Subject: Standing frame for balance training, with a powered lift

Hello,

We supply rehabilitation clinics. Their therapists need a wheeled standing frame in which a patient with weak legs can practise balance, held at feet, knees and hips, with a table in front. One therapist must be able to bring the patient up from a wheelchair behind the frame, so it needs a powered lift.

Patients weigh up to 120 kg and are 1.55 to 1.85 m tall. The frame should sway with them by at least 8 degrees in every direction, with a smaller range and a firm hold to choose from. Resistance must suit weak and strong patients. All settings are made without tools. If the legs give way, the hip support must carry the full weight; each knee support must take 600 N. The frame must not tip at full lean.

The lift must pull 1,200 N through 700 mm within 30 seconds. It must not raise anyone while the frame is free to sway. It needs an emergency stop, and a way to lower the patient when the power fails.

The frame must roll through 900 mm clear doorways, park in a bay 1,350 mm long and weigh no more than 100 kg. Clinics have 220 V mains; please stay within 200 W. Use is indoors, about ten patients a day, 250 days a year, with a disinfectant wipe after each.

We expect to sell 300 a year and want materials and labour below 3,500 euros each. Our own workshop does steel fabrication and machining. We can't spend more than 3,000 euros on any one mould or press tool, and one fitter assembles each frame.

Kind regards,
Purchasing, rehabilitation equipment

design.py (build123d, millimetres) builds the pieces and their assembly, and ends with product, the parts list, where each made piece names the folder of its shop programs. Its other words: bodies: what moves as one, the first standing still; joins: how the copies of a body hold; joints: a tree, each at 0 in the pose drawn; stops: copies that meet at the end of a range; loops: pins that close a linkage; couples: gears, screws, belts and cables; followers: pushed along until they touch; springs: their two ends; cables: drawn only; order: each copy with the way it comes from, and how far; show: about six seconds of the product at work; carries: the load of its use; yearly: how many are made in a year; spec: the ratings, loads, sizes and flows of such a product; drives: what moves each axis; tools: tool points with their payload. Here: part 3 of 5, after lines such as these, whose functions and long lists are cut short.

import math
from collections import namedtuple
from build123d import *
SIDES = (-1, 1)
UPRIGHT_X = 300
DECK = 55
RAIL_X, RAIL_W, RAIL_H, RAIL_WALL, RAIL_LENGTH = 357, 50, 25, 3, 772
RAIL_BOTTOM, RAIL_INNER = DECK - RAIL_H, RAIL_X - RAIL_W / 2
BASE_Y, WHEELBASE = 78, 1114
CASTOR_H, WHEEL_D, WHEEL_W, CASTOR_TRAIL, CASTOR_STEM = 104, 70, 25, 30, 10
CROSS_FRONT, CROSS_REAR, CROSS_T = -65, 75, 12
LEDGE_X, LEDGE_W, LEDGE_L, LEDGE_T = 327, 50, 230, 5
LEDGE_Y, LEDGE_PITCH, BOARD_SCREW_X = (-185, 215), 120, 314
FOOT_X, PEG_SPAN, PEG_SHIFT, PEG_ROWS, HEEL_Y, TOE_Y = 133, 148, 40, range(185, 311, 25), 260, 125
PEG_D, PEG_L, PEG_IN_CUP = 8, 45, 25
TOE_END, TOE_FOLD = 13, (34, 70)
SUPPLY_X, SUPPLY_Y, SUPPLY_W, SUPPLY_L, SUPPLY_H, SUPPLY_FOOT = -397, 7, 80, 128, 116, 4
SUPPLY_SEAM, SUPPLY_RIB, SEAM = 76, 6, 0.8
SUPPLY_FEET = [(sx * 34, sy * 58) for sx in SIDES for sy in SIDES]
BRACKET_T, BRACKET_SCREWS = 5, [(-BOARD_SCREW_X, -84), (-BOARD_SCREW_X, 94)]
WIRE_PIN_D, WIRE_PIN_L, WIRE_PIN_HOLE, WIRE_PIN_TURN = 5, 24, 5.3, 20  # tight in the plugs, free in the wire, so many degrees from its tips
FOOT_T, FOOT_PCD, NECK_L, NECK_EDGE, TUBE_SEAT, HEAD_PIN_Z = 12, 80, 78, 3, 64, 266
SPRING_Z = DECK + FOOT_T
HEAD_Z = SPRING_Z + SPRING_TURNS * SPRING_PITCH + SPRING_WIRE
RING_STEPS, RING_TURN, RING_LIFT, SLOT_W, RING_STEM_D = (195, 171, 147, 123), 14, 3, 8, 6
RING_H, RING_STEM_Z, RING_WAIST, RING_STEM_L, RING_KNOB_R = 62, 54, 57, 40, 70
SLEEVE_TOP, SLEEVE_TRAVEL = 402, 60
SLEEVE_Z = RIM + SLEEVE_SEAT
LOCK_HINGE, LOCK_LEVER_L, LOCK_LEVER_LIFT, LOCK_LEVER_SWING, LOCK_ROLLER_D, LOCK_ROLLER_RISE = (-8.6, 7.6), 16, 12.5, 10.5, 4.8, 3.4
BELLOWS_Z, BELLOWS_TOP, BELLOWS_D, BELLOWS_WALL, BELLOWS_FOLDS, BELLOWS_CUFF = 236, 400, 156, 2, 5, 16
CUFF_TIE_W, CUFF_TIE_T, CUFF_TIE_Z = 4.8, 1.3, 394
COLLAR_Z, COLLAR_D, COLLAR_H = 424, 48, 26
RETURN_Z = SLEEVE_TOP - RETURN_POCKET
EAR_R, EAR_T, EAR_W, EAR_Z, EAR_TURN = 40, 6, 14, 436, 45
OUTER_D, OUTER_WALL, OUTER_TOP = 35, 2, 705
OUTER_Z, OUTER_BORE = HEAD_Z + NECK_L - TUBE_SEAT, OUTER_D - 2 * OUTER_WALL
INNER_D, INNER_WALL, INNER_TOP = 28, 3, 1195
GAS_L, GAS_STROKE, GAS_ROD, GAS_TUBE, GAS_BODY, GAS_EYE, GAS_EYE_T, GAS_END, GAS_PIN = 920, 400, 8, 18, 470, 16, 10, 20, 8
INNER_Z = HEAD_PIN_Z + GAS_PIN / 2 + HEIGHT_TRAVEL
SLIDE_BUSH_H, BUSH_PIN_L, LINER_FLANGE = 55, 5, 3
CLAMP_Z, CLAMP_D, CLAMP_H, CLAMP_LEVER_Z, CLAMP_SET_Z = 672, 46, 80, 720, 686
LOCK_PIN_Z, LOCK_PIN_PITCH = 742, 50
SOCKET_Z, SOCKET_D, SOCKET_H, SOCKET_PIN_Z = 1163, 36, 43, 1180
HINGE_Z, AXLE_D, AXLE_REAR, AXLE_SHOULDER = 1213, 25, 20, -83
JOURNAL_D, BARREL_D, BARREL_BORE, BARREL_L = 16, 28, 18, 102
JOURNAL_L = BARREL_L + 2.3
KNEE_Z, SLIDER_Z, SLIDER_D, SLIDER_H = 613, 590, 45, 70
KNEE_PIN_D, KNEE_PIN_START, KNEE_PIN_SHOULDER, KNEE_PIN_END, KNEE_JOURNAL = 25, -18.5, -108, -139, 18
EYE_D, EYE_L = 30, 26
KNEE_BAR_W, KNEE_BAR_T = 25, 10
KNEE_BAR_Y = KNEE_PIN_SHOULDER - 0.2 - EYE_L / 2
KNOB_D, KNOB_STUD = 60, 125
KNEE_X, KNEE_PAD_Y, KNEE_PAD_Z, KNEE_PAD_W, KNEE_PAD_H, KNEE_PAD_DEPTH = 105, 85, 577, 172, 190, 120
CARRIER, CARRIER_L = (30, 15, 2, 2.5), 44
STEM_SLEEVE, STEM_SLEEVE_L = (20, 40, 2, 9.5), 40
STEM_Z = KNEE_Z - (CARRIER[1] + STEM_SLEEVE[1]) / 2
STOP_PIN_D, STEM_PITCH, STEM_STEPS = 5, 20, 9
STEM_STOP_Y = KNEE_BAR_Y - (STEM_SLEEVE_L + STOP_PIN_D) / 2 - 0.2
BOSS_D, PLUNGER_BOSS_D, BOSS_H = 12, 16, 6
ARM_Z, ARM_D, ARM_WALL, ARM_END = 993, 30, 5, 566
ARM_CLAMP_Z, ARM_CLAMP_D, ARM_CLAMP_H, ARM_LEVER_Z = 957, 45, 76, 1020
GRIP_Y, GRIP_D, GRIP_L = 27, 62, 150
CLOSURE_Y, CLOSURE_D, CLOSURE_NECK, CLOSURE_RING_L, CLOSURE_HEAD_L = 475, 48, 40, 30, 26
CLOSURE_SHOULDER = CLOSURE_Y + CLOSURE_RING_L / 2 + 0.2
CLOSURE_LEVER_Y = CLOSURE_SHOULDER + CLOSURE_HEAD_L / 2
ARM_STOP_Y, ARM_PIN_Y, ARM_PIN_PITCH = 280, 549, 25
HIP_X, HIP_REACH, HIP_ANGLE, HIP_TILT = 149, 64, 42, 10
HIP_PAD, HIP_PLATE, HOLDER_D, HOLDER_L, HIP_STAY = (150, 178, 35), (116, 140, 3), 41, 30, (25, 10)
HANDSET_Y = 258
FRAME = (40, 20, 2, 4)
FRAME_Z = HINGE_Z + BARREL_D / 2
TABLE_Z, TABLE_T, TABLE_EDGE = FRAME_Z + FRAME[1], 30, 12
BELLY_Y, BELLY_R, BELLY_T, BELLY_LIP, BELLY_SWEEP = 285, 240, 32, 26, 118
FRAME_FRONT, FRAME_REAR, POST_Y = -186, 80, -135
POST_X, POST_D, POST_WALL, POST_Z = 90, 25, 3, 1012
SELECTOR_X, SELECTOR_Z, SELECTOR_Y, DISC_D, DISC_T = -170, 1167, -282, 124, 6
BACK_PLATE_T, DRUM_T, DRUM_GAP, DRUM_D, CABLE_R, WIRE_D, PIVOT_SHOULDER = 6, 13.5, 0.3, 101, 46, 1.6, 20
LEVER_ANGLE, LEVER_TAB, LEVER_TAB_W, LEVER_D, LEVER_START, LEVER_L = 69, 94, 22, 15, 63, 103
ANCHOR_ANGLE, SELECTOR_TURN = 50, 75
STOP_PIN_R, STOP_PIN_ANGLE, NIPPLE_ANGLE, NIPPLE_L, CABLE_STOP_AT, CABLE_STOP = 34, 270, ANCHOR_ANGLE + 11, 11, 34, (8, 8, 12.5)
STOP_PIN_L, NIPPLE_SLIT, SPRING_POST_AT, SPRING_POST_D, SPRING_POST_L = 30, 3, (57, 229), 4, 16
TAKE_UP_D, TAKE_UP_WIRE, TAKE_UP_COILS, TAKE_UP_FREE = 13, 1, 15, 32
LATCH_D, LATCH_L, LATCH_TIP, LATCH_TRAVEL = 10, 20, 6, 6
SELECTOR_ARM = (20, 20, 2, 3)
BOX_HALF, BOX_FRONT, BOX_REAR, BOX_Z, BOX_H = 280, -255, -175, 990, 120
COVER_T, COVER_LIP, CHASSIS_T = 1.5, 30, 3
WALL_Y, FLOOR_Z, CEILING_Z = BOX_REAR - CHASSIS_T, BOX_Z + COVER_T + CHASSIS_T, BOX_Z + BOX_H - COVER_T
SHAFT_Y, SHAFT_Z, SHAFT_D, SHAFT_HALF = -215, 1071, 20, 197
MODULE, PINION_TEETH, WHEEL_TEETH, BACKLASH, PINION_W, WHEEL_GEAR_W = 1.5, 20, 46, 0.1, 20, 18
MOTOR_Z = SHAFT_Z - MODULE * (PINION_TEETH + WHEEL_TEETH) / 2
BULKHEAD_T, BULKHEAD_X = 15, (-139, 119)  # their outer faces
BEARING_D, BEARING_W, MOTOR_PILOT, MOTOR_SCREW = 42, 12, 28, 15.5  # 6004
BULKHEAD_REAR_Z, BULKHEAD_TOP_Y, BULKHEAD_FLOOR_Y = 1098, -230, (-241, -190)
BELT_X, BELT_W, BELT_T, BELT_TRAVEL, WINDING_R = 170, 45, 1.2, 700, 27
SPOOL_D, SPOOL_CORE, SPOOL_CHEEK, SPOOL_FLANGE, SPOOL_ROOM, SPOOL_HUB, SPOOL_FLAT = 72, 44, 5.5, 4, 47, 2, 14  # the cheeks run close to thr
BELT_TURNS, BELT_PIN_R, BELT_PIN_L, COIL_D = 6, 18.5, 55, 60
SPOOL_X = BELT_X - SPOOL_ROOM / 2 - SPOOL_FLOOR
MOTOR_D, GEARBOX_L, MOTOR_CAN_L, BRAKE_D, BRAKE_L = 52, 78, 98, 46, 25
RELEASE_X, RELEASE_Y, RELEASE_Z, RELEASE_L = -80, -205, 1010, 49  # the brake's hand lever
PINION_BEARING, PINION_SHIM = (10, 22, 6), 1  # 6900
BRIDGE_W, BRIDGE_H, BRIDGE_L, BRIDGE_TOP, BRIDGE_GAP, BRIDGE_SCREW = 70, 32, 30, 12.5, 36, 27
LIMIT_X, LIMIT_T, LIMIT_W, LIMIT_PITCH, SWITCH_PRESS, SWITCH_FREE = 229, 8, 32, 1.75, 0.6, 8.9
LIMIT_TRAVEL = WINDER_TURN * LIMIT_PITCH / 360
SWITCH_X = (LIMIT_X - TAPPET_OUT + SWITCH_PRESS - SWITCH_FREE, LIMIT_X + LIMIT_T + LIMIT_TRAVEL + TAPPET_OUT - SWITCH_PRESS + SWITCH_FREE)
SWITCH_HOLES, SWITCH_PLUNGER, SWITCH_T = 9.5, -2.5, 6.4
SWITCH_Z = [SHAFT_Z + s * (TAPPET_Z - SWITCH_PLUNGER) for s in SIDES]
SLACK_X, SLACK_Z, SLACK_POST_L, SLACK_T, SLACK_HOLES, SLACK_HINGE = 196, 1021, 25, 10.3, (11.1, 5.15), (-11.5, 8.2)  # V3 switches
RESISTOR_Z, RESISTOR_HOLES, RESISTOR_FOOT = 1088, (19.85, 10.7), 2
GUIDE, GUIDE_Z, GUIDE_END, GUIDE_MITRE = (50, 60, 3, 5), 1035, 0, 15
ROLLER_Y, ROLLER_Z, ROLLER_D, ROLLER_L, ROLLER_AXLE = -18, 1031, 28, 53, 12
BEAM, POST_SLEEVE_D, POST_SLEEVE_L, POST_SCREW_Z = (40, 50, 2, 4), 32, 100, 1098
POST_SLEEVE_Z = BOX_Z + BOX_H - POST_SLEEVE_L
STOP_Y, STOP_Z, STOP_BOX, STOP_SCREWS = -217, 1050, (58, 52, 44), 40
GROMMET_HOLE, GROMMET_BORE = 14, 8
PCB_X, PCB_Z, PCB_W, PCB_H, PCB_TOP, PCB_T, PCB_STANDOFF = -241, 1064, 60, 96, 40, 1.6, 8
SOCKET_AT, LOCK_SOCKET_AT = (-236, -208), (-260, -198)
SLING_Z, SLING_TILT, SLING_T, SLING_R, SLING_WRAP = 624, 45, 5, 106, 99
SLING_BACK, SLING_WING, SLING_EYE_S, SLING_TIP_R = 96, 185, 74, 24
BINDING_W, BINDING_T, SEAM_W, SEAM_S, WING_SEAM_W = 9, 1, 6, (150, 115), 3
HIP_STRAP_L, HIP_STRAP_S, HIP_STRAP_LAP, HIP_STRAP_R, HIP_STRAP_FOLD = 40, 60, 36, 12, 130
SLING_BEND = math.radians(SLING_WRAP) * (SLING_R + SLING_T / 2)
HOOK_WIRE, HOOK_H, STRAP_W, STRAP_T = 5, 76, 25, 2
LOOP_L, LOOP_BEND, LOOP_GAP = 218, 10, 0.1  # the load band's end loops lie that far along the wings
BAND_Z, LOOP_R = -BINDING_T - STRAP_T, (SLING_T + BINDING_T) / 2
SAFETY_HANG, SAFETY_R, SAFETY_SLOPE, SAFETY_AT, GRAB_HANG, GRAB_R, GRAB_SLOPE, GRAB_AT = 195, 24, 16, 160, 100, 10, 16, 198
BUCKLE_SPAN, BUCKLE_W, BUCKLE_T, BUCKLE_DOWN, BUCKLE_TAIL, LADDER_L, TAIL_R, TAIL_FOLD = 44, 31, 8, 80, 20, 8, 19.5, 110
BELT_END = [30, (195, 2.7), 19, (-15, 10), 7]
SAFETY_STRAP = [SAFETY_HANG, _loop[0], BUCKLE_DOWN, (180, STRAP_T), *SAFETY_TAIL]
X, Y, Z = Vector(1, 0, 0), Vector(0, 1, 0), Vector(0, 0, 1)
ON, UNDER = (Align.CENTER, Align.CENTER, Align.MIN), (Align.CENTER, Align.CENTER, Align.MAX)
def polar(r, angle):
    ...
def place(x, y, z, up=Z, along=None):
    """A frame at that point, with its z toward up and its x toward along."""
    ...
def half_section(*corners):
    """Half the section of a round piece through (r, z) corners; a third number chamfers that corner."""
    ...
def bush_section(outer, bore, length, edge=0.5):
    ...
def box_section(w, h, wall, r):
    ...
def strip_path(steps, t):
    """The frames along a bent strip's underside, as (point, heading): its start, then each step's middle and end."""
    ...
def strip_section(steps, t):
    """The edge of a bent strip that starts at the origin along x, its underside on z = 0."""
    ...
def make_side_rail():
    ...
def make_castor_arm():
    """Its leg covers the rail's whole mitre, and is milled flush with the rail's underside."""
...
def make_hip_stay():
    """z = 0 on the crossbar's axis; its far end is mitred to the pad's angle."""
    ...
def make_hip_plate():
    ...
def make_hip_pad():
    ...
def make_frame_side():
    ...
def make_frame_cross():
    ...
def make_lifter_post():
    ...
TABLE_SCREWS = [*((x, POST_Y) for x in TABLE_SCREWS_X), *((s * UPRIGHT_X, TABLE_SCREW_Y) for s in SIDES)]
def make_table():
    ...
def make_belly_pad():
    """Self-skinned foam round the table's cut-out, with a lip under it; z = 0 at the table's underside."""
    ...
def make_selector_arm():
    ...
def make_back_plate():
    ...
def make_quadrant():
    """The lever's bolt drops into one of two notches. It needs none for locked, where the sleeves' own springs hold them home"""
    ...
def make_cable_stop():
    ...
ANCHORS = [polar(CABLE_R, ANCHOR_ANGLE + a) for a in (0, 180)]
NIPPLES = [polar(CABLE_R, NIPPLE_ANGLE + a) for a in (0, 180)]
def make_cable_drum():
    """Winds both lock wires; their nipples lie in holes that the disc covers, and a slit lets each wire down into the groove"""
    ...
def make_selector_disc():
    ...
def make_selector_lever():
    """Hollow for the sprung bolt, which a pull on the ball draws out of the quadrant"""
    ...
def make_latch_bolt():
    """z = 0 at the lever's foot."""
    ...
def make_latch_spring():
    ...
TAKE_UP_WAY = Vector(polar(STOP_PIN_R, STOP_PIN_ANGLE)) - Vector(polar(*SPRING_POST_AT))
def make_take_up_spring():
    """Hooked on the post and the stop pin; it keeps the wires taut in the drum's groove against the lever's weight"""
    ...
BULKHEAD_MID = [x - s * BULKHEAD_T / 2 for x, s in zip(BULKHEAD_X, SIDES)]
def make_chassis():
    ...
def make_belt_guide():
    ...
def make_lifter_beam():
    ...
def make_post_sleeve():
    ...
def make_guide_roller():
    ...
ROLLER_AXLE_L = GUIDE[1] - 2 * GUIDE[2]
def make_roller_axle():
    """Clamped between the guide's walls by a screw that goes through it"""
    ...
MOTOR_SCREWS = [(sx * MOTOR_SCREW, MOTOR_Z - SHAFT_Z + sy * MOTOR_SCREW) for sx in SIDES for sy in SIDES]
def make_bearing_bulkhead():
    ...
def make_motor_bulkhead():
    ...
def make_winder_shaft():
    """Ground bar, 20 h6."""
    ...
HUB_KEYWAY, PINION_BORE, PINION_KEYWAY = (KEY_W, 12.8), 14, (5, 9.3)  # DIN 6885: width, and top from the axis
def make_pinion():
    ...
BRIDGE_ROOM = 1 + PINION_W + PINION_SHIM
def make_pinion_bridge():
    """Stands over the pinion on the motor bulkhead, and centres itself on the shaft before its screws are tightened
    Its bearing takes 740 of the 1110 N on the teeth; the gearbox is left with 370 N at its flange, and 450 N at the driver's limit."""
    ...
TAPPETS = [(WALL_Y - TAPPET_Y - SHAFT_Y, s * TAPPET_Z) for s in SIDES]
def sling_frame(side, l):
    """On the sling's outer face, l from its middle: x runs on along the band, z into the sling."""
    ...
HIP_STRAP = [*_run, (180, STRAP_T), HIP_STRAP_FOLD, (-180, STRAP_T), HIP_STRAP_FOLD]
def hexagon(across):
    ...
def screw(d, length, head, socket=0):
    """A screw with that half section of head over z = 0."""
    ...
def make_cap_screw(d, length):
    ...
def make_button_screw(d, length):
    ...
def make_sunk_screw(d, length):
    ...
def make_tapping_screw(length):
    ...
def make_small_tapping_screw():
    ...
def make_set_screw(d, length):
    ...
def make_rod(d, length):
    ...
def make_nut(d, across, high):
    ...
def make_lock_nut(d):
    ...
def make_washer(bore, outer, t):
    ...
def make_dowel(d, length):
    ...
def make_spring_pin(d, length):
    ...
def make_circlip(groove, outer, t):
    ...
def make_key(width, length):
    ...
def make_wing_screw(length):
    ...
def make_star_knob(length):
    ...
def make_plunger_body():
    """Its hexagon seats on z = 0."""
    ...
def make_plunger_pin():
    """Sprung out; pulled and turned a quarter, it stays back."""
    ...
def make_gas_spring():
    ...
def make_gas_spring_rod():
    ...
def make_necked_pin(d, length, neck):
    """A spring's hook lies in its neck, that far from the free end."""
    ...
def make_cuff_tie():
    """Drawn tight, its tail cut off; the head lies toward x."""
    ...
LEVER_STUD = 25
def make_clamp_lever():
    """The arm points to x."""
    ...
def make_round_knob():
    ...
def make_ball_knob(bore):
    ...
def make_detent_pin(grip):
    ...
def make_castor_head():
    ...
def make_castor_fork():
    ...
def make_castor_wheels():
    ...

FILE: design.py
def make_tube_plug(box=None):
    """Its head lies on the tube's end at z = 0."""
    with BuildPart() as plug:
        with BuildSketch():
            RectangleRounded(box[0], box[1], box[3]) if box else Circle(ARM_D / 2)
        extrude(amount=5)
        chamfer(plug.edges().group_by(Axis.Z)[-1], 1)
        with BuildSketch():
            RectangleRounded(box[0] - 2 * box[2], box[1] - 2 * box[2], box[3] - box[2]) if box else Circle(ARM_D / 2 - ARM_WALL)
            offset(amount=0.04)
        extrude(amount=-13)
    return plug.part


def make_flanged_bush():
    with BuildPart() as bush:
        revolve(half_section((JOURNAL_D / 2, -16), (BARREL_BORE / 2, -16, 0.3), (BARREL_BORE / 2, 0), (12, 0), (12, 1), (JOURNAL_D / 2, 1, 0.3)), Axis.Z)
    return bush.part


CABLE_SCREW_L = 12


def make_cable_screw(high):
    """A hollow M6 screw with a hexagon head, for a wire's sheath or nipple."""
    with BuildPart() as adjuster:
        extrude(hexagon(8), amount=high)
        Cylinder(3, CABLE_SCREW_L, align=UNDER)
        Cylinder(1.1, 40, mode=Mode.SUBTRACT)
    return adjuster.part


def make_shoulder_screw():
    return screw(8, PIVOT_SHOULDER + 13, [(4, -PIVOT_SHOULDER), (5, -PIVOT_SHOULDER), (5, 0), (8, 0), (8, 7, 0.7)], 5)


SUPPLY_OUTLET, SUPPLY_INLET = (0, -SUPPLY_L / 2 - 18, 78), (0, -SUPPLY_L / 2 - 85, 54)


def make_supply():
    """The transformer's case, with its seam, corner ribs and webbed handle, its socket nose and the mains cord's bend guard."""
    with BuildPart() as case:
        with BuildSketch():
            RectangleRounded(SUPPLY_W, SUPPLY_L, 5)
        extrude(amount=SUPPLY_H)
        chamfer(case.edges().group_by(Axis.Z)[-1], 4.5)
        with Locations([(x * 1.1, y * 1.06, SUPPLY_FOOT) for x, y in SUPPLY_FEET]):
            Box(16, 16, SUPPLY_H, align=ON, mode=Mode.SUBTRACT)
        with Locations(SUPPLY_FEET):
            Cylinder(2.25, SUPPLY_FOOT, align=ON, mode=Mode.SUBTRACT)
        extrude(Pos(0, 0, SUPPLY_SEAM) * box_section(SUPPLY_W, SUPPLY_L, SEAM, 5), amount=SEAM, mode=Mode.SUBTRACT)
        with Locations([(s * SUPPLY_W / 2, 0, SUPPLY_SEAM / 2) for s in SIDES]):
            Box(3, SUPPLY_L - 22 - 2 * SUPPLY_RIB, SUPPLY_SEAM - 2 * SUPPLY_RIB, mode=Mode.SUBTRACT)
        with BuildSketch(Plane.YZ):
            with Locations((0, SUPPLY_H + 24)):
                RectangleRounded(SUPPLY_L - 10, 56, 4)
            with Locations((0, SUPPLY_H + 15)):
                RectangleRounded(SUPPLY_L - 40, 36, 6, mode=Mode.SUBTRACT)
        extrude(amount=7, both=True)
        with BuildSketch(*(Plane.XZ.offset(s * (SUPPLY_L / 2 - 14)) for s in SIDES)):
            Polygon((-16, SUPPLY_H), (16, SUPPLY_H), (7, SUPPLY_H + 26), (-7, SUPPLY_H + 26), align=None)
        extrude(amount=5, both=True)
        with BuildSketch(Plane.XZ.offset(SUPPLY_L / 2)):
            with Locations((0, SUPPLY_OUTLET[2] - 29)):
                RectangleRounded(46, 58, 6)
        extrude(amount=32)
        with Locations(place(*SUPPLY_INLET, Y)):
            Cone(4.5, 9, 53, align=ON)
        with Locations(SUPPLY_OUTLET):
            Cylinder(6, 12, align=UNDER, mode=Mode.SUBTRACT)
    return case.part


PLUG_LENGTH, LOCK_SOCKET_L, LOCK_RING_L, LOCK_PLUG_L = 58, 9.5, 4, 25.5


def make_cable_plug():
    """A moulded, keyed plug with its bend guard; its nose goes 12 into the socket."""
    with BuildPart() as plug:
        revolve(half_section((0, -12), (6, -12, 0.5), (6, 0), (9, 0, 1), (8.5, 28), (6, 33), (4, PLUG_LENGTH), (0, PLUG_LENGTH)), Axis.Z)
    return plug.part


def make_panel_socket():
    with BuildPart() as socket:
        revolve(half_section((0, -14), (7, -14), (7, -2.5), (9.5, -2.5), (9.5, 0), (8, 0), (8, 9), (6, 9), (6, -3), (0, -3)), Axis.Z)
    return socket.part


def make_lock_socket():
    """GX12, with its flange on z = 0 and its solder cups drawn as one."""
    with BuildPart() as socket:
        revolve(half_section((0, -10), (3.2, -10), (3.2, -6.5), (6, -6.5), (6, -2), (7.5, -2), (7.5, 0), (6, 0), (6, LOCK_SOCKET_L, 0.4), (4.8, LOCK_SOCKET_L), (4.8, 1), (0, 1)), Axis.Z)
    return socket.part


def make_lock_plug():
    """GX12; z = 0 at the socket's mouth, over which its ring is screwed."""
    with BuildPart() as plug:
        revolve(half_section((0, 1.1 - LOCK_SOCKET_L), (4.65, 1.1 - LOCK_SOCKET_L, 0.3), (4.65, 0), (6, 0), (6, -LOCK_RING_L), (7.5, -LOCK_RING_L, 0.4), (7.5, 3.6, 0.4), (6.5, 3.6), (6.5, 14.5), (4.5, 17.5),
                             (4.5, LOCK_PLUG_L), (0, LOCK_PLUG_L)), Axis.Z)
        with Locations((0, 0, LOCK_PLUG_L - 3.5)):
            Box(13, 5, 5)
    return plug.part


def make_mains_plug():
    with BuildPart() as plug:
        revolve(half_section((0, 0), (18.4, 0, 1), (18.4, 18), (19.7, 18), (19.7, 21), (13, 34), (7, 46), (5, 70), (0, 70)), Axis.Z)
        with Locations([(s * 9.5, 0) for s in SIDES]):
            Cylinder(2.4, 19, align=UNDER)
    return plug.part


HANDSET_TAIL = 128


def make_handset():
    """Hangs by its hook on the arm, whose axis is y; its two keys face -x."""
    with BuildPart() as handset:
        with BuildSketch(Plane.YZ) as face:
            Polygon((-17, -116), (17, -116), (27, -55), (22, -ARM_D), (-22, -ARM_D), (-27, -55), align=None)
            fillet(face.vertices(), 9)
        extrude(amount=11, both=True)
        fillet(handset.edges().filter_by(Axis.X, reverse=True), 4)
        with BuildSketch(Plane.XZ):
            Circle(ARM_D / 2 + 4)
            Polygon((ARM_D / 2 + 4, 0), (0, 0), (0, -48), (ARM_D / 2 + 4, -40), align=None)
            Circle(ARM_D / 2, mode=Mode.SUBTRACT)
            Polygon((-ARM_D, 6), (0, 6), (ARM_D / 2, 0), (ARM_D / 2, -ARM_D), (-ARM_D, -ARM_D), align=None, mode=Mode.SUBTRACT)
        extrude(amount=11, both=True)
        with Locations([place(-10, s * 11, -58, -X) for s in SIDES]):
            Cylinder(8, 2.5, align=ON)
        with Locations((0, 0, -HANDSET_TAIL)):
            Cone(3, 5, 14, align=ON)
    return handset.part


STOP_TAIL = 58


def make_stop_box():
    """Lies on z = 0; its lead comes in from -y, and a seam runs round its lid and its face."""
    with BuildPart() as box:
        Box(*STOP_BOX, align=ON)
        fillet(box.edges().filter_by(Axis.Z) + box.edges().group_by(Axis.Z)[-1], 3)
        extrude(Pos(0, 0, STOP_BOX[2] - 9) * box_section(*STOP_BOX[:2], SEAM, 3), amount=SEAM, mode=Mode.SUBTRACT)
        extrude(Pos(0, 0, STOP_BOX[2]) * box_section(STOP_BOX[0] - 10, STOP_BOX[1] - 10, SEAM, 2), amount=-SEAM, mode=Mode.SUBTRACT)
        with Locations(place(0, -STOP_TAIL - 22, STOP_BOX[2] / 2, Y)):
            Cone(3.5, 7.5, STOP_TAIL + 22 - STOP_BOX[1] / 2, align=ON)
        with Locations([(s * STOP_SCREWS / 2, 0) for s in SIDES]):
            Cylinder(2, 11, align=ON, mode=Mode.SUBTRACT)
        Cylinder(9, 10, align=ON, mode=Mode.SUBTRACT)
        with Locations((0, 0, STOP_BOX[2])):
            Cylinder(11, 12, align=UNDER, mode=Mode.SUBTRACT)
    return box.part


def make_grommet():
    bore, grip = GROMMET_BORE / 2, GROMMET_HOLE / 2 + 0.2
    with BuildPart() as grommet:
        revolve(half_section((bore, 2, 0.5), (9, 2, 0.5), (9, 0), (grip, 0), (grip, -CHASSIS_T - 2, 0.8), (bore, -CHASSIS_T - 2, 0.5)), Axis.Z)
    return grommet.part


def make_stop_collar():
    with BuildPart() as collar:
        with BuildSketch():
            RectangleRounded(30, 30, 4)
        extrude(amount=11)
        chamfer(collar.edges().group_by(Axis.Z)[-1], 1)
        Cylinder(11, 12, align=UNDER)
        with Locations((0, 0, -6)):
            Cylinder(8, 17, align=ON, mode=Mode.SUBTRACT)
    return collar.part


def make_stop_button():
    with BuildPart() as button:
        revolve(half_section((0, -2), (7.9, -2), (7.9, 15), (15, 15, 0.5), (15, 21, 2), (8, 24), (0, 24)), Axis.Z)
        with BuildSketch(Plane.XY.offset(20)):
            SlotOverall(28, 6, rotation=45)
        extrude(amount=7)  # the grip that twists it free
    return button.part


MOTOR_L = GEARBOX_L + MOTOR_CAN_L + BRAKE_L
RELEASE_T, RELEASE_H = 3, 8


def make_gearmotor_case():
    """z = 0 at its flange: three planetary stages, the motor, and on its tail a brake that springs close."""
    r, brake = MOTOR_D / 2, -GEARBOX_L - MOTOR_CAN_L
    with BuildPart() as case:
        revolve(half_section((0, -MOTOR_L), (BRAKE_D / 2, -MOTOR_L, 1), (BRAKE_D / 2, brake), (r - 0.5, brake, 1), (r - 0.5, -GEARBOX_L), (r, -GEARBOX_L), (r, 0, 0.3),
                             (MOTOR_PILOT / 2 - 0.02, 0), (MOTOR_PILOT / 2 - 0.02, 4, 0.5), (0, 4)), Axis.Z)
        Cylinder(PINION_BORE / 2 + 1.55, 60, mode=Mode.SUBTRACT)
        with GridLocations(2 * MOTOR_SCREW, 2 * MOTOR_SCREW, 2, 2):
            Cylinder(2.5, 14, align=UNDER, mode=Mode.SUBTRACT)
        with Locations(place(RELEASE_Y - SHAFT_Y, RELEASE_Z - MOTOR_Z, RELEASE_X - BULKHEAD_X[1] + BULKHEAD_T, Y, X)):
            Cylinder(RELEASE_T + 0.05, RELEASE_H + 0.2, mode=Mode.SUBTRACT)
            Box(BRAKE_D, RELEASE_T + 4, RELEASE_H + 0.2, align=(Align.MIN, Align.CENTER, Align.CENTER), mode=Mode.SUBTRACT)
    return case.part


def make_brake_release():
    """Turns about z and reaches along x. While it is held aside the brake is open, and the user sinks on the load resistor without any power."""
    with BuildPart() as lever:
        Cylinder(RELEASE_T, RELEASE_H)
        Box(RELEASE_L, RELEASE_T, RELEASE_H, align=(Align.MIN, Align.CENTER, Align.CENTER))
    return lever.part


def make_load_resistor():
    with BuildPart() as resistor:
        Box(50, 14.2, 14.8, align=ON)
        for s in SIDES:
            with Locations((s * RESISTOR_HOLES[0], s * RESISTOR_HOLES[1])):
                Box(10, 8, RESISTOR_FOOT, align=ON)
                Cylinder(1.6, RESISTOR_FOOT, align=ON, mode=Mode.SUBTRACT)
        with Locations(place(0, 0, 8, X)):
            Cylinder(1, 70)
    return resistor.part


PINION_SEAT = BULKHEAD_T + 1
PINION_BEARING_Z = BULKHEAD_T + BRIDGE_ROOM
PINION_STACK = PINION_BEARING_Z + PINION_BEARING[2]
MOTOR_SHAFT_L, MOTOR_SHAFT_TAP = PINION_STACK - 0.3, 11


def make_gearmotor_shaft():
    """Its end is stepped down for the outboard bearing; the end screw clamps bearing, shim and pinion against the shoulder."""
    step, journal, end = PINION_SEAT + PINION_W - 0.3, PINION_BEARING[0] / 2, MOTOR_SHAFT_L
    with BuildPart() as shaft:
        revolve(half_section((0, -29.9), (PINION_BORE / 2 + 1.5, -29.9), (PINION_BORE / 2 + 1.5, PINION_SEAT), (PINION_BORE / 2, PINION_SEAT), (PINION_BORE / 2, step, 0.5), (journal, step), (journal, end, 0.5),
                             (2, end), (2, end - MOTOR_SHAFT_TAP), (0, end - MOTOR_SHAFT_TAP)), Axis.Z)
        with BuildSketch(Plane((PINION_BORE / 2, 0, PINION_SEAT + PINION_W / 2), x_dir=Z, z_dir=X)):
            SlotOverall(16, PINION_KEYWAY[0])
        extrude(amount=-3, mode=Mode.SUBTRACT)
    return shaft.part


def make_bearing_ring(bore, outer, width=BEARING_W):
    with BuildPart() as ring:
        revolve(bush_section(outer, bore, width, 0.3), Axis.Z)
    return ring.part


def make_belt_coil():
    """Two of its turns stay on the spool at the lowest; the sewn loop at its start lies round the pin."""
    first, rise = SPOOL_CORE / 2, (BELT_T + 0.1) / 2
    with BuildPart() as coil:
        extrude(place(-first - BELT_T, 0, BELT_W / 2, X, -Y) * strip_section([(180, first + k * rise) for k in range(2 * BELT_TURNS)], BELT_T), amount=BELT_W / 2, both=True)
        with Locations((-BELT_PIN_R, 0)):
            Cylinder(2.5 + BELT_T, BELT_W, align=ON)
            Cylinder(2.5, BELT_W, align=ON, mode=Mode.SUBTRACT)
    return coil.part


def make_belt_hook():
    """Its eye for the belt lies along x at the origin; under the swivel, the snap lies across it."""
    eye, snap = BELT_W / 2 + 4, STRAP_W / 2 + 5.5
    with BuildPart() as hook:
        for plane, corners in ((Plane.XZ, [(-eye, 0), (eye, 0), (eye, -11), (0, -22), (-eye, -11)]), (Plane.YZ, [(-snap, -HOOK_H), (snap, -HOOK_H), (snap, -52), (0, -32), (-snap, -52)])):
            with BuildLine(plane) as path:
                FilletPolyline(corners, radius=4, close=True)
            with BuildSketch(Plane(path.wire() @ 0, z_dir=path.wire() % 0)):
                Circle(HOOK_WIRE / 2)
            sweep(path=path.wire())
        with Locations((0, 0, -17)):
            Cylinder(6, 22, align=UNDER)
    return hook.part


def buckle_half(length, bays):
    """x = 0 at the bar that its strap goes round; the prongs inside are left out"""
    with BuildPart() as half:
        with BuildSketch():
            with Locations((length / 2, 0)):
                RectangleRounded(length, BUCKLE_W, 2)
            Rectangle(4 * STRAP_T, BUCKLE_W)
            Rectangle(5 * STRAP_T, STRAP_W + 1, mode=Mode.SUBTRACT)
            for s in bays:
                with Locations((length / 2 + 2, s * (BUCKLE_W / 2 + 3))):
                    Circle(7, mode=Mode.SUBTRACT)
        extrude(amount=BUCKLE_T / 2, both=True)
        with Locations(place(0, 0, 0, Y)):
            Cylinder(STRAP_T, STRAP_W + 1)
    return half.part


def make_buckle_socket():
    return buckle_half(BUCKLE_SPAN - 14, SIDES)


def make_buckle_plug():
    """The strap runs round its bar and back under its lip, which nips the tail under load and lets it go when it is lifted."""
    with BuildPart() as plug:
        add(buckle_half(14, ()))
        with Locations((-STRAP_T, 0, -BUCKLE_T / 2)):
            Box(LADDER_L, BUCKLE_W, BUCKLE_T + STRAP_T, align=(Align.MAX, Align.CENTER, Align.MIN))
            Box(LADDER_L, STRAP_W + 1, BUCKLE_T, align=(Align.MAX, Align.CENTER, Align.MIN), mode=Mode.SUBTRACT)
    return plug.part


def make_slack_switch():
    """Its lever lies toward y and reaches along x."""
    with BuildPart() as case:
        with BuildSketch():
            RectangleRounded(27.8, 15.9, 1)
            with Locations(SLACK_HINGE):
                Circle(1.5)
                Circle(0.75, mode=Mode.SUBTRACT)
            with Locations([(-s * SLACK_HOLES[0], s * SLACK_HOLES[1]) for s in SIDES]):
                Circle(3.1 / 2, mode=Mode.SUBTRACT)
        extrude(amount=SLACK_T / 2, both=True)
        with Locations((SLACK_HINGE[0] + 1, SLACK_HINGE[1] - 0.9)):
            Box(30, 3, 5, align=(Align.MIN, Align.MIN, Align.CENTER), mode=Mode.SUBTRACT)
        with Locations(SLACK_HINGE):
            Box(4, 3, 5, mode=Mode.SUBTRACT)
        with Locations((17.4, 4.5), (17.4, -1.5)):
            Box(9, 0.5, 4.8)
        with Locations((-9, -11.5)):
            Box(0.5, 9, 4.8)
    return case.part


def make_slack_lever():
    """Stands 3 under the full coil; a loose turn sags onto it."""
    with BuildPart() as lever:
        Cylinder(0.7, SLACK_T - 2)
        Box(50, 0.5, 4.4, rotation=(0, 0, 8), align=(Align.MIN, Align.MIN, Align.CENTER))
    return lever.part


def make_switch_post():
    with BuildPart() as post:
        extrude(hexagon(5.5), amount=SLACK_POST_L)
        Cylinder(1.5, 6, align=UNDER)
        with Locations((0, 0, SLACK_POST_L)):
            Cylinder(1.5, 8, align=UNDER, mode=Mode.SUBTRACT)
    return post.part


def make_switch_case():
    with BuildPart() as case:
        with Locations((0, 2.2)):
            Box(19.8, 10.2, SWITCH_T, align=ON)
        with Locations([(s * SWITCH_HOLES / 2, 0) for s in SIDES]):
            Cylinder(2.35 / 2, SWITCH_T, align=ON, mode=Mode.SUBTRACT)
        with Locations(place(SWITCH_PLUNGER, 4.5, SWITCH_T / 2, Y)):
            Cylinder(1.05, 3, align=ON, mode=Mode.SUBTRACT)
        with Locations([(x, -6.1, SWITCH_T / 2) for x in (-8, 0.8, 8)]):
            Box(0.5, 6.4, 3.2)
    return case.part


def make_lock_switch():
    with BuildPart() as case:
        add(make_switch_case())
        with Locations((*LOCK_HINGE, SWITCH_T / 2)):
            Cylinder(0.65, 3.8, mode=Mode.SUBTRACT)
    return case.part


def make_lock_lever():
    """Turns about z; its roller lies toward x and y."""
    with BuildPart() as lever:
        Cylinder(0.6, 3.6)
        Box(LOCK_LEVER_L + 1, 0.3, 3.6, align=(Align.MIN, Align.CENTER, Align.CENTER))
        with Locations([(LOCK_LEVER_L, 0, s * 1.65) for s in SIDES]):
            Box(2, LOCK_ROLLER_RISE + 0.8, 0.3, align=(Align.CENTER, Align.MIN, Align.CENTER))
        with Locations((LOCK_LEVER_L, LOCK_ROLLER_RISE)):
            Cylinder(LOCK_ROLLER_D / 2, 3)
    return lever.part


def make_switch_plunger():
    with BuildPart() as plunger:
        revolve(half_section((0, -3.2), (1, -3.2), (1, 0, 0.3), (0, 0)), Axis.Z)
    return plunger.part


# ---------------------------------------------------------------- Where the pieces stand

def mirrored(frame):
    """The left and the right one of a frame that is given for side s."""
    return [frame(s) for s in SIDES]


def on_uprights(z, up=Z, outward=0):
    """On both uprights' axes, with x outward, or turned so many degrees to the front."""
    return [place(s * UPRIGHT_X, 0, z, up, (s * polar(1, outward)[0], -polar(1, outward)[1], 0)) for s in SIDES]


def level(z):
    return [Pos(s * UPRIGHT_X, 0, z) for s in SIDES]


def fore_aft(y, z, way, along=None):
    return [place(s * UPRIGHT_X, y, z, way, along) for s in SIDES]


def point(frame, x=0, y=0, z=0):
    return [round(v, 3) for v in (frame * Pos(x, y, z)).position]

def way_of(frame, x=0, y=0, z=0):
    return [round(a - b, 3) for a, b in zip(point(frame, x, y, z), point(frame))]


CASTORS = [(sx * RAIL_X, BASE_Y + sy * WHEELBASE / 2) for sy in SIDES for sx in SIDES]
SUPPLY = Pos(SUPPLY_X, SUPPLY_Y, DECK + BRACKET_T)
MAINS_PLUG = Pos(-374, -34, 478)
RING_WAY = Vector(polar(1, RING_TURN - 90))
RING_STEMS = [at * place(0, 0, 0, RING_WAY) for at in level(RING_STEPS[0])]
WIRE_PINS = [at * Location(Plane(hole.at, z_dir=hole.along)) * Pos(0, 0, 0.5) for at in level(SPRING_Z) for hole in MAIN_SPRING_HOLES]
SLEEVES = fore_aft(0, SLEEVE_Z, Z, Y)
LOCK_SWITCHES = [at * LOCK_SWITCH for at in SLEEVES]
LOCK_LEVERS = [at * Pos(*LOCK_HINGE, SWITCH_T / 2) * Rot(0, 0, LOCK_LEVER_LIFT) for at in LOCK_SWITCHES]
LEVER_SEAT = INNER_D / 2 + LEVER_STUD
CLOSURE_LEVER_TURN = 35
BARREL_Y = AXLE_SHOULDER - (JOURNAL_L - BARREL_L) / 2
FRAME_MID = FRAME_Z + FRAME[1] / 2
HIP_WAY = Vector(0, *polar(1, 180 + HIP_TILT))
HIP_STAYS = mirrored(lambda s: place(s * HIP_X, CLOSURE_Y, ARM_Z, HIP_WAY, s * X))
HIP_PLUNGERS = mirrored(lambda s: place(s * HIP_X, CLOSURE_Y + HOLDER_D / 2, ARM_Z, Y))
HIP_PADS = [at * Pos(0, 0, HIP_REACH) * Rot(0, -HIP_ANGLE, 0) for at in HIP_STAYS]
KNEE_PADS = mirrored(lambda s: place(s * KNEE_X, KNEE_PAD_Y, KNEE_PAD_Z, Y))
DEPTH_PLUNGERS = mirrored(lambda s: place(s * (KNEE_X - STEM_SLEEVE[0] / 2 - BOSS_H), KNEE_BAR_Y, STEM_Z, -s * X))
HEIGHT_PLUNGERS = mirrored(lambda s: place(s * (UPRIGHT_X - CLAMP_D / 2), 0, LOCK_PIN_Z, -s * X))
HANDSET = Pos(UPRIGHT_X, HANDSET_Y, ARM_Z)
SELECTOR = place(SELECTOR_X, SELECTOR_Y, SELECTOR_Z, -Y)
DRUM_Z = BACK_PLATE_T + DRUM_GAP
DISC_Z = DRUM_Z + DRUM_T
WIRE_TANGENTS = [SELECTOR * Rot(0, 0, ANCHOR_ANGLE + SELECTOR_TURN + a) for a in (0, 180)]
CABLE_STOPS = [at * place(CABLE_R, CABLE_STOP_AT, BACK_PLATE_T, Z, Y) for at in WIRE_TANGENTS]
SELECTOR_LEVER = SELECTOR * Rot(0, 0, LEVER_ANGLE) * place(LEVER_START, 0, DISC_Z - LEVER_D / 2, X)
TAKE_UP_Z = -TAKE_UP_D / 2 - 0.5
TAKE_UP = SELECTOR * place(*polar(*SPRING_POST_AT), TAKE_UP_Z, TAKE_UP_WAY, Z) * Pos(0, 0, SPRING_POST_D / 2)
BULKHEADS = [place(x, SHAFT_Y, SHAFT_Z, s * X, s * Y) for x, s in zip(BULKHEAD_X, SIDES)]
MOTOR = place(BULKHEAD_X[1] - BULKHEAD_T, SHAFT_Y, MOTOR_Z, X)
SPOOLS = mirrored(lambda s: place(s * SPOOL_X, SHAFT_Y, SHAFT_Z, s * X))
SWITCHES = [place(x, WALL_Y, z, -Y, s * Z) for x, z, s in zip(SWITCH_X, SWITCH_Z, SIDES)]
LIMIT_CAM = place(LIMIT_X + LIMIT_TRAVEL, SHAFT_Y, SHAFT_Z, X)
TAPPET_FACES = [LIMIT_CAM * place(*at, LIMIT_T * (s > 0), s * Z) for at, s in zip(TAPPETS, SIDES)]
SLACK_Y = WALL_Y - SLACK_POST_L - SLACK_T / 2
SLACK_SWITCHES = mirrored(lambda s: place(s * SLACK_X, SLACK_Y, SLACK_Z, s * Y, -s * X))
RESISTOR = place(0, WALL_Y, RESISTOR_Z, -Y)
BOARD = place(PCB_X, BOX_REAR - PCB_STANDOFF, PCB_Z, -Y)
STOP = place(-BOX_HALF, STOP_Y, STOP_Z, -X, -Y)
SOCKET, LOCK_SOCKET = (place(*at, FLOOR_Z, -Z) for at in (SOCKET_AT, LOCK_SOCKET_AT))
LOCK_PLUG = LOCK_SOCKET * Pos(0, 0, LOCK_SOCKET_L)
PLUGS = [SUPPLY * Pos(SUPPLY_OUTLET), SOCKET * Pos(0, 0, 9)]
BELT_EXITS = mirrored(lambda s: Vector(s * BELT_X, ROLLER_Y + (ROLLER_D + BELT_T) / 2, GUIDE_Z - GUIDE[0] / 2 + GUIDE[2]))
HOOK_Y = BELT_EXITS[0].Y + BELT_T / 2 + BELT_END[1][1]
_hang = place(0, 0, SLING_Z, (0, *polar(1, 180 - SLING_TILT)), X)
_eyes = mirrored(lambda s: (sling_frame(s, SLING_BACK + SLING_BEND) * Pos(s * (LOOP_L + LOOP_R - HOOK_WIRE / 2), SLING_EYE_S, LOOP_R - BINDING_T)).position + Z * HOOK_H)
SLING = Pos(0, HOOK_Y - (_hang * Pos(_eyes[0])).position.Y) * _hang  # the belts hang plumb
WINGS = mirrored(lambda s: SLING * sling_frame(s, SLING_BACK + SLING_BEND))
HOOKS = [SLING * Pos(eye) for eye in _eyes]
HOOK_BARS = [Vector(s * BELT_X, HOOK_Y, hook.position.Z) for hook, s in zip(HOOKS, SIDES)]
BELT_ENDS = [place(*bar, Y, -Z) * Pos(-BELT_END[0], 0, -BELT_T - BELT_END[1][1]) for bar in HOOK_BARS]
HIP_STRAPS = [wing * place(s * HIP_STRAP_L, HIP_STRAP_S, SLING_T, Z, -s * X) for wing, s in zip(WINGS, SIDES)]
SAFETY_STRAPS, GRAB_LOOPS = ([wing * place(s * l, SLING_EYE_S + 8, BAND_Z, -Z, (-s, -1, 0)) for wing, s in zip(WINGS, SIDES)] for l in (SAFETY_AT, GRAB_AT))
TOE_STRAPS = mirrored(lambda s: place(s * (FOOT_X + PEG_SPAN / 2 + TOE_END), TOE_Y, DECK, Z, -s * X))
BUCKLES = []  # two on the thighs, one on the hips, two on the feet; each bar follows so many steps of its strap
for _straps, _steps, _count in ((SAFETY_STRAPS, SAFETY_STRAP, 3), (HIP_STRAPS[:1], HIP_STRAP, 3), (TOE_STRAPS, TOE_STRAP, 5)):
    _bar, _heading = strip_path(_steps, STRAP_T)[2 * _count]
    BUCKLES += [at * Pos(_bar.X, 0, _bar.Y) * Rot(0, -_heading, 0) * Pos(0, 0, 2 * STRAP_T) for at in _straps]


if __name__ == "__main__":
    assembly = Compound(children=[
        Pos(0, 0, DECK - CROSS_T) * make_cross_plate(),  # Cross plate-1
        *[place(s * RAIL_X, BASE_Y, DECK - RAIL_H / 2, Y, Z) * make_side_rail() for s in SIDES],  # Side rail
        *[place(x, y, CASTOR_H, Z, Y * math.copysign(1, -y)) * make_castor_arm() for x, y in CASTORS],  # Castor arm
        *[place(s * LEDGE_X, y, RAIL_BOTTOM - LEDGE_T, Z, s * X) * make_ledge() for y in LEDGE_Y for s in SIDES],  # Ledge
        *[at * make_spring_cylinder() for at in level(DECK)],  # Spring cylinder
        *[Pos(x, y, CASTOR_H) * make_castor_head() for x, y in CASTORS],  # Castor head
        *[place(x, y, CASTOR_H, Z, -Y) * make_castor_fork() for x, y in CASTORS],  # Castor fork
        *[place(x, y - CASTOR_TRAIL, WHEEL_D / 2, X) * make_castor_wheels() for x, y in CASTORS],  # Castor wheels
        Pos(0, 0, RAIL_BOTTOM) * make_front_board(),  # Front board-1
        Pos(0, 0, RAIL_BOTTOM) * make_footboard(),  # Footboard-1
        *[place(x, y, RAIL_BOTTOM - LEDGE_T, -Z) * make_tapping_screw(22) for row in BOARD_SCREWS for x, y in row],  # Board screw
        *[Pos(s * FOOT_X, HEEL_Y, DECK) * make_heel_cup() for s in SIDES],  # Heel cup
        *[Pos(s * FOOT_X + e * PEG_SPAN / 2, HEEL_Y, DECK + PEG_IN_CUP - PEG_L) * make_dowel(PEG_D, PEG_L) for s in SIDES for e in SIDES],  # Heel peg
        *[place(s * (FOOT_X - PEG_SPAN / 2 - TOE_END), TOE_Y, DECK, Z, s * X) * make_toe_buckle_strap() for s in SIDES],  # Toe buckle strap
        *[at * make_toe_strap() for at in TOE_STRAPS],  # Toe strap
        *[Pos(x, y, DECK + STRAP_T) * make_washer(5.3, 15, 1) for x, y in TOE_SCREWS],  # Toe washer
        *[Pos(x, y, DECK + STRAP_T + 1) * make_tapping_screw(22) for x, y in TOE_SCREWS],  # Toe screw
        Pos(SUPPLY_X, SUPPLY_Y, DECK) * make_supply_bracket(),  # Supply bracket-1
        *[Pos(x, y, DECK + BRACKET_T) * make_washer(5.3, 20, 1.5) for x, y in BRACKET_SCREWS],  # Bracket washer
        *[Pos(x, y, DECK + BRACKET_T + 1.5) * make_tapping_screw(22) for x, y in BRACKET_SCREWS],  # Bracket screw
        SUPPLY * make_supply(),  # Supply-1
        *[SUPPLY * Pos(x, y, SUPPLY_FOOT) * make_cap_screw(4, 8) for x, y in SUPPLY_FEET],  # Supply screw
        MAINS_PLUG * make_mains_plug(),  # Mains plug-1
        *[at * make_cable_plug() for at in PLUGS],  # Cable plug

        *[at * make_spring_foot() for at in level(DECK)],  # Spring foot
        *[at * place(x, y, 0, -Z) * make_cap_screw(10, 25) for at in level(DECK - CROSS_T) for x, y in FOOT_SCREWS],  # Foot screw
        *[at * make_main_spring() for at in level(SPRING_Z)],  # Main spring
        *[at * make_spring_head() for at in level(HEAD_Z)],  # Spring head
        *[at * make_spring_pin(WIRE_PIN_D, WIRE_PIN_L) for at in WIRE_PINS],  # Wire pin
        *[at * place(-25, 0, 0, X) * make_spring_pin(GAS_PIN, 50) for at in level(HEAD_PIN_Z)],  # Head pin
        *[at * place(0, 0, -RING_STEM_Z, Z, RING_WAY) * make_resistance_ring() for at in level(RING_STEPS[0])],  # Resistance ring
        *[at * Pos(0, 0, RING_KNOB_R + 11 - RING_STEM_L) * make_dowel(RING_STEM_D, RING_STEM_L) for at in RING_STEMS],  # Ring stem
        *[at * Pos(0, 0, RING_KNOB_R) * make_ball_knob(5.92) for at in RING_STEMS],  # Ring knob
        *[at * make_lock_sleeve() for at in SLEEVES],  # Lock sleeve
        *[at * make_lock_switch() for at in LOCK_SWITCHES],  # Lock switch
        *[at * make_lock_lever() for at in LOCK_LEVERS],  # Lock switch lever
        *[at * hole * Pos(0, 0, SWITCH_T) * make_small_tapping_screw() for at in SLEEVES for hole in LOCK_SWITCH_SCREWS],  # Lock switch screw
        *[at * make_bellows() for at in level(BELLOWS_Z)],  # Bellows
        *[at * make_cuff_tie() for at in on_uprights(CUFF_TIE_Z)],  # Cuff tie
        *[at * make_return_spring() for at in level(RETURN_Z)],  # Return spring
        *[at * make_collar() for at in on_uprights(COLLAR_Z, Z, EAR_TURN)],  # Collar
        *[at * make_collar_ear() for at in on_uprights(EAR_Z, Z, EAR_TURN)],  # Collar ear
        *[at * place(-OUTER_D / 2 - 6, 0, COLLAR_H / 2, -X) * make_set_screw(6, 6) for at in on_uprights(COLLAR_Z, Z, EAR_TURN)],  # Collar screw
        *[at * Pos(EAR_R, 0, EAR_T) * make_cable_screw(8) for at in on_uprights(EAR_Z, Z, EAR_TURN)],  # Cable adjuster
        *[at * Pos(EAR_R, 0, 0) * make_cable_screw(4) for at in on_uprights(SLEEVE_TOP, Z, EAR_TURN)],  # Nipple screw

        *[at * make_outer_tube() for at in level(OUTER_Z)],  # Outer tube
        *[at * make_inner_tube() for at in on_uprights(INNER_Z)],  # Inner tube
        *[at * make_gas_spring() for at in on_uprights(SOCKET_PIN_Z, -Z)],  # Gas spring
        *[at * make_gas_spring_rod() for at in level(HEAD_PIN_Z)],  # Gas spring rod
        *[at * make_slide_bush() for at in level(INNER_Z)],  # Slide bush
        *[at * place(e * (INNER_D / 2 + 1.2 - BUSH_PIN_L), 0, SLIDE_BUSH_H / 2, e * X) * make_spring_pin(4, BUSH_PIN_L) for at in level(INNER_Z) for e in SIDES],  # Bush pin
        *[at * make_liner() for at in level(OUTER_TOP)],  # Liner
        *[at * make_height_clamp() for at in on_uprights(CLAMP_Z)],  # Height clamp
        *[at * place(0, e * (OUTER_D / 2 + 5), 0, e * Y) * make_set_screw(5, 5) for at in level(CLAMP_SET_Z) for e in SIDES],  # Clamp screw
        *[place(s * (UPRIGHT_X + LEVER_SEAT), 0, CLAMP_LEVER_Z, s * X, -s * Z) * make_clamp_lever() for s in SIDES],  # Height lever
        *[at * make_plunger_body() for at in HEIGHT_PLUNGERS],  # Height plunger
        *[at * make_plunger_pin() for at in HEIGHT_PLUNGERS],  # Height pin
        *[at * make_socket() for at in level(SOCKET_Z)],  # Socket
        *[at * place(-SOCKET_D / 2, 0, 0, X) * make_spring_pin(GAS_PIN, SOCKET_D) for at in level(SOCKET_PIN_Z)],  # Socket pin
        *[at * make_hinge_axle() for at in fore_aft(AXLE_SHOULDER, HINGE_Z, -Y)],  # Hinge axle
        *[at * make_hinge_barrel() for at in fore_aft(BARREL_Y, HINGE_Z, -Y)],  # Hinge barrel
        *[at * make_flanged_bush() for at in fore_aft(BARREL_Y, HINGE_Z, Y) + fore_aft(BARREL_Y - BARREL_L, HINGE_Z, -Y)],  # Hinge bush
        *[at * make_hinge_cap() for at in fore_aft(AXLE_SHOULDER - JOURNAL_L, HINGE_Z, -Y)],  # Hinge cap
        *[at * make_sunk_screw(6, 16) for at in fore_aft(AXLE_SHOULDER - JOURNAL_L - HINGE_CAP_T, HINGE_Z, -Y)],  # Hinge screw

        *[at * make_knee_slider() for at in level(SLIDER_Z)],  # Knee slider
        *[at * make_knee_pin() for at in fore_aft(KNEE_PIN_START, KNEE_Z, -Y)],  # Knee pin
        *[at * make_round_knob() for at in fore_aft(-OUTER_D / 2 - KNOB_STUD, KNEE_Z, -Y)],  # Knee knob
        *[at * make_knee_eye() for at in fore_aft(KNEE_BAR_Y + EYE_L / 2, KNEE_Z, -Y)],  # Knee eye
        *[at * make_circlip(17, 22, 1.2) for at in fore_aft(KNEE_PIN_START - KNEE_PIN_GROOVE, KNEE_Z, -Y, -Z)],  # Knee circlip
        place(0, KNEE_BAR_Y, KNEE_Z, X) * make_knee_bar(),  # Knee bar-1
        *[place(s * KNEE_X, KNEE_BAR_Y, KNEE_Z, X) * make_knee_carrier() for s in SIDES],  # Knee carrier
        *[place(s * KNEE_X, KNEE_BAR_Y, STEM_Z, Y, -s * X) * make_stem_sleeve() for s in SIDES],  # Stem sleeve
        *[Pos(s * KNEE_X, KNEE_BAR_Y, KNEE_Z + CARRIER[1] / 2) * make_screw_boss() for s in SIDES],  # Screw boss
        *[Pos(s * KNEE_X, KNEE_BAR_Y, KNEE_Z + KNEE_BAR_T / 2 + 16) * make_star_knob(16) for s in SIDES],  # Width screw
        *[at * Pos(0, 0, -BOSS_H) * make_plunger_boss() for at in DEPTH_PLUNGERS],  # Plunger boss
        *[at * make_plunger_body() for at in DEPTH_PLUNGERS],  # Depth plunger
        *[at * make_plunger_pin() for at in DEPTH_PLUNGERS],  # Depth pin
        *[place(s * KNEE_X, KNEE_PAD_Y, STEM_Z, -Y, s * X) * make_knee_stem() for s in SIDES],  # Knee stem
        *[place(s * (KNEE_X - 11), STEM_STOP_Y, STEM_Z, s * X, Z) * make_spring_pin(STOP_PIN_D, 22) for s in SIDES],  # Stem stop pin
        *[at * make_knee_plate() for at in KNEE_PADS],  # Knee plate
        *[at * make_knee_pad() for at in KNEE_PADS],  # Knee pad

        *[at * make_arm_clamp() for at in on_uprights(ARM_CLAMP_Z)],  # Arm clamp
        *[place(s * (UPRIGHT_X + LEVER_SEAT), 0, ARM_LEVER_Z, s * X, -s * Z) * make_clamp_lever() for s in SIDES],  # Arm lever
        *[at * make_pelvic_arm() for at in fore_aft(0, ARM_Z, Y, -X)],  # Pelvic arm
        *[at * make_arm_grip() for at in fore_aft(GRIP_Y, ARM_Z, Y)],  # Arm grip
        *[at * make_tube_plug() for at in fore_aft(ARM_END, ARM_Z, Y)],  # Arm plug
        *[at * make_spring_pin(STOP_PIN_D, 36) for at in fore_aft(ARM_STOP_Y, ARM_Z - 18, Z)],  # Arm stop pin
        *[at * make_detent_pin(ARM_D) for at in fore_aft(ARM_PIN_Y, ARM_Z + ARM_D / 2, Z)],  # Closure pin
        *[at * make_closure_bush() for at in fore_aft(CLOSURE_SHOULDER, ARM_Z, Y, -Z)],  # Closure bush
        *[place(s * UPRIGHT_X, CLOSURE_LEVER_Y, ARM_Z - ARM_D / 2 - LEVER_STUD, -Z, polar(1, -90 - s * CLOSURE_LEVER_TURN)) * make_clamp_lever() for s in SIDES],  # Closure lever
        place(-UPRIGHT_X, CLOSURE_Y - CLOSURE_RING_L / 2, ARM_Z, Y) * make_closure_ring(),  # Closure ring-1
        place(UPRIGHT_X, CLOSURE_Y - CLOSURE_RING_L / 2, ARM_Z, Y) * make_closure_hook(),  # Closure hook-1
        place(-UPRIGHT_X, CLOSURE_SHOULDER + CLOSURE_GROOVE, ARM_Z, -Y, -Z) * make_circlip(37.5, 45, 1.75),  # Closure circlip-1
        place(0, CLOSURE_Y, ARM_Z, X, -Z) * make_crossbar(),  # Crossbar-1
        *[place(s * HIP_X - HOLDER_L / 2, CLOSURE_Y, ARM_Z, X, Y) * make_hip_holder() for s in SIDES],  # Hip holder
        *[at * make_plunger_body() for at in HIP_PLUNGERS],  # Hip plunger
        *[at * make_plunger_pin() for at in HIP_PLUNGERS],  # Hip pin
        *[at * make_hip_stay() for at in HIP_STAYS],  # Hip stay
        *[at * make_hip_plate() for at in HIP_PADS],  # Hip plate
        *[at * make_hip_pad() for at in HIP_PADS],  # Hip pad
        HANDSET * make_handset(),  # Handset-1

        *[at * make_frame_side() for at in fore_aft(0, FRAME_MID, Y, -X)],  # Frame side
        place(0, POST_Y, FRAME_MID, X) * make_frame_cross(),  # Frame cross-1
        *[at * make_tube_plug(FRAME) for at in fore_aft(FRAME_FRONT, FRAME_MID, -Y) + fore_aft(FRAME_REAR, FRAME_MID, Y)],  # Frame plug
        *[Pos(s * POST_X, POST_Y, POST_Z) * make_lifter_post() for s in SIDES],  # Lifter post
        Pos(0, 0, TABLE_Z) * make_table(),  # Table-1
        *[place(x, y, TABLE_Z - FRAME[2], -Z) * make_tapping_screw(22) for x, y in TABLE_SCREWS],  # Table screw
        place(0, BELLY_Y, TABLE_Z, Z, -Y) * make_belly_pad(),  # Belly pad-1
        place(SELECTOR_X, SELECTOR_Y, FRAME_Z - SELECTOR_ARM[1] / 2, Y) * make_selector_arm(),  # Selector arm-1
        SELECTOR * make_back_plate(),  # Back plate-1
        *[at * make_cable_stop() for at in CABLE_STOPS],  # Cable stop
        SELECTOR * Pos(0, 0, BACK_PLATE_T) * make_quadrant(),  # Quadrant-1
        SELECTOR * Pos(0, 0, DRUM_Z) * make_cable_drum(),  # Cable drum-1
        SELECTOR * Pos(*polar(STOP_PIN_R, STOP_PIN_ANGLE), DISC_Z - STOP_PIN_L) * make_necked_pin(6, STOP_PIN_L, TAKE_UP_Z + STOP_PIN_L - DISC_Z),  # Stop pin-1
        SELECTOR * Pos(*polar(*SPRING_POST_AT), BACK_PLATE_T - SPRING_POST_L) * make_necked_pin(SPRING_POST_D, SPRING_POST_L, TAKE_UP_Z + SPRING_POST_L - BACK_PLATE_T),  # Spring post-1
        TAKE_UP * make_take_up_spring(),  # Take-up spring-1
        *[SELECTOR * Pos(x, y, DISC_Z - NIPPLE_L - 0.2) * make_dowel(6, NIPPLE_L) for x, y in NIPPLES],  # Wire nipple
        SELECTOR * Pos(0, 0, DISC_Z) * make_selector_disc(),  # Selector disc-1
        *[SELECTOR * Pos(x, y, DISC_Z + DISC_T) * make_button_screw(5, 16) for x, y in ANCHORS],  # Drum screw
        SELECTOR * Pos(0, 0, BACK_PLATE_T + PIVOT_SHOULDER) * make_shoulder_screw(),  # Pivot screw-1
        SELECTOR * place(0, 0, 0, -Z) * make_nut(8, 13, 4),  # Pivot nut-1
        SELECTOR_LEVER * make_selector_lever(),  # Selector lever-1
        SELECTOR_LEVER * make_latch_bolt(),  # Latch bolt-1
        SELECTOR_LEVER * Pos(0, 0, LATCH_L) * make_latch_spring(),  # Latch spring-1
        SELECTOR_LEVER * Pos(0, 0, LEVER_L + 9) * make_rod(6, 100),  # Latch rod-1
        SELECTOR_LEVER * Pos(0, 0, LEVER_L) * make_ball_knob(6),  # Lever knob-1

        Pos(0, BOX_REAR, BOX_Z) * make_chassis(),  # Chassis-1
        *[place(s * BELT_X, BOX_REAR, GUIDE_Z, Y, Z) * make_belt_guide() for s in SIDES],  # Belt guide
        place(0, POST_Y, GUIDE_Z, X, Z) * make_lifter_beam(),  # Lifter beam-1
        *[Pos(s * POST_X, POST_Y, POST_SLEEVE_Z) * make_post_sleeve() for s in SIDES],  # Post sleeve
        *[place(s * POST_X, POST_Y + POST_SLEEVE_D / 2, POST_SCREW_Z, Y) * make_wing_screw(40) for s in SIDES],  # Post screw
        *[place(s * POST_X, POST_Y - POST_SLEEVE_D / 2, POST_SCREW_Z, -Y) * make_lock_nut(6) for s in SIDES],  # Post nut
        *[place(s * BELT_X - ROLLER_L / 2, ROLLER_Y, ROLLER_Z, X) * make_guide_roller() for s in SIDES],  # Guide roller
        *[place(s * BELT_X - ROLLER_AXLE_L / 2, ROLLER_Y, ROLLER_Z, X) * make_roller_axle() for s in SIDES],  # Roller axle
        *[place(s * (BELT_X - GUIDE[1] / 2), ROLLER_Y, ROLLER_Z, -s * X) * make_button_screw(8, 70) for s in SIDES],  # Roller screw
        *[place(s * (BELT_X + GUIDE[1] / 2), ROLLER_Y, ROLLER_Z, s * X) * make_lock_nut(8) for s in SIDES],  # Roller nut
        BULKHEADS[0] * make_bearing_bulkhead(),  # Bearing bulkhead-1
        BULKHEADS[1] * make_motor_bulkhead(),  # Motor bulkhead-1
        *[at * make_button_screw(5, 12) for x in BULKHEAD_MID for at in (place(x, BOX_REAR, BULKHEAD_REAR_Z, Y), place(x, BULKHEAD_FLOOR_Y[1], BOX_Z + COVER_T, -Z))],  # Bulkhead screw
        *[at * Pos(0, 0, -BEARING_W) * make_bearing_ring(31, BEARING_D) for at in BULKHEADS],  # Bearing outer ring
        *[at * Pos(0, 0, -BEARING_W) * make_bearing_ring(SHAFT_D, 27) for at in BULKHEADS],  # Bearing inner ring
        MOTOR * make_gearmotor_case(),  # Gearmotor case-1
        MOTOR * make_gearmotor_shaft(),  # Gearmotor shaft-1
        place(RELEASE_X, RELEASE_Y, RELEASE_Z, Z, Y) * make_brake_release(),  # Brake release-1
        *[BULKHEADS[1] * Pos(x, y) * make_sunk_screw(5, 25) for x, y in MOTOR_SCREWS],  # Motor screw

        MOTOR * place(PINION_BORE / 2 - 3, 0, PINION_SEAT + PINION_W / 2, X, Z) * make_key(PINION_KEYWAY[0], 16),  # Pinion key-1
        MOTOR * Pos(0, 0, PINION_SEAT) * make_pinion(),  # Pinion-1
        MOTOR * Pos(0, 0, PINION_SEAT + PINION_W) * make_washer(PINION_BEARING[0] + 0.1, 16, PINION_SHIM),  # Pinion shim-1
        MOTOR * Pos(0, 0, BULKHEAD_T) * make_pinion_bridge(),  # Pinion bridge-1
        MOTOR * Pos(0, 0, PINION_BEARING_Z) * make_bearing_ring(14.4, *PINION_BEARING[1:]),  # Pinion bearing outer ring-1
        MOTOR * Pos(0, 0, PINION_BEARING_Z) * make_bearing_ring(PINION_BEARING[0], 13.8, PINION_BEARING[2]),  # Pinion bearing inner ring-1
        *[MOTOR * Pos(s * BRIDGE_SCREW, 0, BULKHEAD_T + BRIDGE_L) * make_cap_screw(6, 40) for s in SIDES],  # Bridge screw
        MOTOR * Pos(0, 0, PINION_STACK) * make_washer(4.3, 12, 1),  # Pinion washer-1
        MOTOR * Pos(0, 0, PINION_STACK + 1) * make_cap_screw(4, 10),  # Pinion screw-1
        place(0, SHAFT_Y, SHAFT_Z, X) * make_winder_shaft(),  # Winder shaft-1
